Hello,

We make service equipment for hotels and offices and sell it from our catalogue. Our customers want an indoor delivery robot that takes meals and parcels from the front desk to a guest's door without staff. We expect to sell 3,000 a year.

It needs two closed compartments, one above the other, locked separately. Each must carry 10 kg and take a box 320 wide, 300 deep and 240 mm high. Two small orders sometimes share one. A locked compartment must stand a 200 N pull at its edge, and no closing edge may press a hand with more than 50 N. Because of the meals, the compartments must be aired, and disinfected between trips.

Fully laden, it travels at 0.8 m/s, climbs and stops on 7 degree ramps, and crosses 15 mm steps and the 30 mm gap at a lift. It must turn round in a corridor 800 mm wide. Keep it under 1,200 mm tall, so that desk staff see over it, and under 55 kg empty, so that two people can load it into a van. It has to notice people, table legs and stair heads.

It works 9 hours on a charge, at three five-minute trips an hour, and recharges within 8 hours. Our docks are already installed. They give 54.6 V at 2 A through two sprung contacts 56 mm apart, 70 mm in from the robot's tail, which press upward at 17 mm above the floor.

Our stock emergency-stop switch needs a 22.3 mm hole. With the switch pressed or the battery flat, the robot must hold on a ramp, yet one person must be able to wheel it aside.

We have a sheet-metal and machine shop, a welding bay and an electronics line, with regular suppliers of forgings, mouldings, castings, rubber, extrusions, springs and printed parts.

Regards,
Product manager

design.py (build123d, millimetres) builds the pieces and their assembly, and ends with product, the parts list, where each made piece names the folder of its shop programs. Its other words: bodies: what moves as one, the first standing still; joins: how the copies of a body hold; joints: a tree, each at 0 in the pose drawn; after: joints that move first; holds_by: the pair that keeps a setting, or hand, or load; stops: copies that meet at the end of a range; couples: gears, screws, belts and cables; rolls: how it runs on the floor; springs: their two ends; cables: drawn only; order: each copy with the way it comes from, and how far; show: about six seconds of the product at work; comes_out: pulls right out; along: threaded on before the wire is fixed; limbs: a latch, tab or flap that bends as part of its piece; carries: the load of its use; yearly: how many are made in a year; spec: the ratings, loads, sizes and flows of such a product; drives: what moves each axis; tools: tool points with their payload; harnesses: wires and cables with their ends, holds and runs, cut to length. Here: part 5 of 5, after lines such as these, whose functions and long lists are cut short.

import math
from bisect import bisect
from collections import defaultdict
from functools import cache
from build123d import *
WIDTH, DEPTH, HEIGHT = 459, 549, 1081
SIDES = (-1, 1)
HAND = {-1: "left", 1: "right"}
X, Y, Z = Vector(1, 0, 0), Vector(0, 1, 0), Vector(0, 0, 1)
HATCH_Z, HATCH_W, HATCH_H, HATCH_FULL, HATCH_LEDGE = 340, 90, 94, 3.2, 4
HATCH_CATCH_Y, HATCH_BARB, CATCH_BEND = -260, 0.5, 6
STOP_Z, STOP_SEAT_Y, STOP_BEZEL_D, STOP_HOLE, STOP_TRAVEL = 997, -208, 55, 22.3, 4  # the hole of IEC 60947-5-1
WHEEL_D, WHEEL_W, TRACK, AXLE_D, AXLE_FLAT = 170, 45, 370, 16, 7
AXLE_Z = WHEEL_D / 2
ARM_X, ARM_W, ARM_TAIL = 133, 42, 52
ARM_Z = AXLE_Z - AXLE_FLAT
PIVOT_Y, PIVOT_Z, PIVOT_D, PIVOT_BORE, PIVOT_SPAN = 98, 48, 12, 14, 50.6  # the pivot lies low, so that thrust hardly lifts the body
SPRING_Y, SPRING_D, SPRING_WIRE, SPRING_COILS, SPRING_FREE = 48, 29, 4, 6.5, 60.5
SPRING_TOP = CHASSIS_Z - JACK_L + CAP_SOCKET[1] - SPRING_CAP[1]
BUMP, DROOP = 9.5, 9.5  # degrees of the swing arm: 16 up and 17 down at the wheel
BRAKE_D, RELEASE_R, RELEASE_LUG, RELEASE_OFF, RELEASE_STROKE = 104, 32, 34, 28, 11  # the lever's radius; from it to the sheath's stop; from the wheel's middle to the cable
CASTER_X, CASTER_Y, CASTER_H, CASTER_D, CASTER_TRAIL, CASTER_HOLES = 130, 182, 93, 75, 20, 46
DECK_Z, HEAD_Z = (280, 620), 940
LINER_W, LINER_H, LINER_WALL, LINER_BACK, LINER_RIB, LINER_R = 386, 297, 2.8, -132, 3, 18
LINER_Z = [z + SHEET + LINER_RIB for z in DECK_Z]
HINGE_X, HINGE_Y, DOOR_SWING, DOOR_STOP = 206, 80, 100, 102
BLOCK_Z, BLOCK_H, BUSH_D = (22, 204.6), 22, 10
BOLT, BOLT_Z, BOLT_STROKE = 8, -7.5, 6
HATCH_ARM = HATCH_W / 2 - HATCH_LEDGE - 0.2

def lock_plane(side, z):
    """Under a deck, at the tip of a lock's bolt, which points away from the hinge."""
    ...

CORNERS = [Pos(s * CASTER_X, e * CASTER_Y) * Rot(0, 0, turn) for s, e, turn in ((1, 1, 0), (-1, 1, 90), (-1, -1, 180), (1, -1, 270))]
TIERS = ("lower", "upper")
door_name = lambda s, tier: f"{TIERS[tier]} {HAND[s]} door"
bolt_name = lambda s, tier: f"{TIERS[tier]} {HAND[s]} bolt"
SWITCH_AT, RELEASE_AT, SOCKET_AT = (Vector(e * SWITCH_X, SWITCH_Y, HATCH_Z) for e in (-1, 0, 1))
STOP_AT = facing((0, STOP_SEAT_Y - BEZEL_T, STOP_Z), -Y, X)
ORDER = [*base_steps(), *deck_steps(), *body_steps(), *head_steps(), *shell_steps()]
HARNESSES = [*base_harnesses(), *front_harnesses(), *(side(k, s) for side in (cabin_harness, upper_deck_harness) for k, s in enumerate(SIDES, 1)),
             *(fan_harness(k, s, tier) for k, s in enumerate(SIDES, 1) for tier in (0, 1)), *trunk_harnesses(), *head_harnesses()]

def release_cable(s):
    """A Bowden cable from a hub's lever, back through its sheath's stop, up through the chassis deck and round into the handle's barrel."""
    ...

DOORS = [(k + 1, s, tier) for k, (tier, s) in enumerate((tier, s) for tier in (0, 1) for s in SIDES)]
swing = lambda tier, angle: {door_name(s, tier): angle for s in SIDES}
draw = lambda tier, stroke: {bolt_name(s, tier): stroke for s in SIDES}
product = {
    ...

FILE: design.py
    "joints": [
        *({"name": f"{HAND[s]} suspension", "type": "hinge", "on": "chassis", "moves": f"{HAND[s]} arm", "at": [s * ARM_X, PIVOT_Y, PIVOT_Z], "axis": [-1, 0, 0], "range": [-DROOP, BUMP]} for s in SIDES),
        *({"name": f"{HAND[s]} wheel", "type": "hinge", "on": f"{HAND[s]} arm", "moves": f"{HAND[s]} wheel", "at": [s * TRACK / 2, 0, AXLE_Z], "axis": [-1, 0, 0]} for s in SIDES),
        *({"name": f"caster {k + 1} swivel", "type": "hinge", "on": "chassis", "moves": f"caster {k + 1} fork", "at": list(c.position + Z * (CASTER_H - 10)), "axis": [0, 0, 1]} for k, c in enumerate(CORNERS)),
        *({"name": f"caster {k + 1} wheel", "type": "hinge", "on": f"caster {k + 1} fork", "moves": f"caster {k + 1} wheel",
           "at": list(c.position + Vector(0, -CASTER_TRAIL, CASTER_D / 2)), "axis": [-1, 0, 0]} for k, c in enumerate(CORNERS)),
        *({"name": door_name(s, tier), "type": "hinge", "on": "chassis", "moves": door_name(s, tier), "at": [s * HINGE_X, HINGE_Y, DECK_Z[tier] + BLOCK_Z[0] + BLOCK_H],
           "axis": [0, 0, -s], "range": [0, DOOR_SWING], "after": {bolt_name(s, tier): BOLT_STROKE}} for _, s, tier in DOORS),
        *({"name": bolt_name(s, tier), "type": "slide", "on": "chassis", "moves": bolt_name(s, tier), "at": list(lock_plane(s, DECK_Z[tier] + BOLT_Z).origin),
           "axis": list(-lock_plane(s, 0).x_dir), "range": [0, BOLT_STROKE]} for _, s, tier in DOORS),
        *({"name": f"{name} divider", "type": "slide", "on": "chassis", "moves": f"{name} divider", "at": [0, 0, LINER_Z[tier] + LINER_WALL], "axis": [0, 1, 0],
           "range": [0, 400], "comes_out": True, "after": draw(tier, BOLT_STROKE) | swing(tier, DOOR_SWING)} for tier, name in enumerate(TIERS)),
        {"name": "hatch", "type": "slide", "on": "chassis", "moves": "hatch", "at": [0, HATCH_CATCH_Y, HATCH_Z], "axis": [0, -1, 0], "range": [0, 20], "comes_out": True,
         "after": {f"{HAND[s]} catch": CATCH_BEND for s in SIDES}, "holds_by": ["Hatch-1", "Rear shell-1"]},
        {"name": "release handle", "type": "slide", "on": "chassis", "moves": "release handle", "at": list(RELEASE_AT), "axis": [0, -1, 0], "range": [0, RELEASE_STROKE],
         "after": {f"{HAND[s]} catch": CATCH_BEND for s in SIDES} | {"hatch": 20}, "holds_by": "hand"},
        *({"name": f"{HAND[s]} release", "type": "hinge", "on": f"{HAND[s]} arm", "moves": f"{HAND[s]} release", "at": [s * (TRACK - WHEEL_W) / 2, 0, AXLE_Z], "axis": [1, 0, 0],
           "range": [0, math.degrees(RELEASE_STROKE / RELEASE_R)]} for s in SIDES),
        {"name": "stop button", "type": "slide", "on": "chassis", "moves": "stop button", "at": list(STOP_AT.position), "axis": [0, 1, 0], "range": [0, STOP_TRAVEL],
         "holds_by": ["Stop switch-1", "Stop button-1"]},
    ],
    "couples": [{"follows": f"{HAND[s]} release", "drive": "release handle", "ratio": math.degrees(1 / RELEASE_R), "cable": True} for s in SIDES],
    "cables": [release_cable(s) for s in SIDES],
    "limbs": [{"name": f"{HAND[s]} catch", "of": "Hatch-1", "box": [[s * HATCH_ARM - 2, HATCH_CATCH_Y - 7, HATCH_Z - 5], [s * HATCH_ARM + 2, HATCH_CATCH_Y + 5, HATCH_Z + 5]],
               "at": [s * (HATCH_ARM - 0.5), HATCH_CATCH_Y - 7, HATCH_Z], "axis": [0, 0, s], "range": [0, CATCH_BEND]} for s in SIDES],
    "stops": [stop for k, s in enumerate(SIDES) for stop in (
        {"joint": f"{HAND[s]} suspension", "at": BUMP, "between": [f"Buffer-{k + 1}", f"Axle block-{k + 1}"]},
        {"joint": f"{HAND[s]} suspension", "at": -DROOP, "between": [f"Swing arm-{k + 1}", f"Droop bolt-{k + 1}"]})],
    "springs": [{"copy": f"Spring-{k + 1}", "from": ["chassis", [s * ARM_X, SPRING_Y, SPRING_TOP]], "to": [f"{HAND[s]} arm", [s * ARM_X, SPRING_Y, ARM_Z]]} for k, s in enumerate(SIDES)],
    "drives": [
        *({"joint": f"{HAND[s]} wheel", "by": [f"Hub stator-{k + 1}", f"Hub rotor-{k + 1}"], "rated": 6, "peak": 15, "speed": 540, "brake": True} for k, s in enumerate(SIDES)),  # 0.8 m/s
        *({"joint": door_name(s, tier), "by": [f"Door motor-{k}", f"Door motor output-{k}"], "rated": 1, "peak": 2, "speed": 45} for k, s, tier in DOORS),
        *({"joint": bolt_name(s, tier), "by": [f"Door lock-{k}", f"Lock bolt-{k}"], "rated": 2, "peak": 4, "speed": 100} for k, s, tier in DOORS),
    ],
    "rolls": {"along": [0, 1, 0], "wheels": [[f"{HAND[s]} wheel", f"Tyre-{k + 1}"] for k, s in enumerate(SIDES)] + [[f"caster {k} wheel", f"Caster wheel-{k}"] for k in range(1, 5)]},
    "tools": [{"on": f"Liner-{tier + 1}", "at": [0, 60, z + LINER_WALL], "payload_kg": 10} for tier, z in enumerate(LINER_Z)],
    "carries": [{"on": [f"Liner-{k}"], "newtons": 98} for k in (1, 2)],
    "harnesses": HARNESSES,
    "order": ORDER,
    "show": [
        {"move": {"roll": 600}, "seconds": 1.5},
        {"move": draw(1, BOLT_STROKE), "seconds": 0.2},
        {"move": swing(1, DOOR_SWING), "seconds": 2.3},
        {"move": draw(0, BOLT_STROKE), "seconds": 0.2},
        {"move": swing(1, 0) | swing(0, DOOR_SWING), "seconds": 2.3},
        {"move": swing(0, 0) | draw(1, 0), "seconds": 2.3},
        {"move": draw(0, 0), "seconds": 0.2},
        {"move": {"roll": 0, **{f"caster {k} swivel": 180 for k in range(1, 5)}}, "seconds": 1.5},
    ],
    "spec": {"size": [WIDTH, DEPTH, HEIGHT], "grams": 48000, "volts": 48, "watts": 56, "run_hours": 9},
}
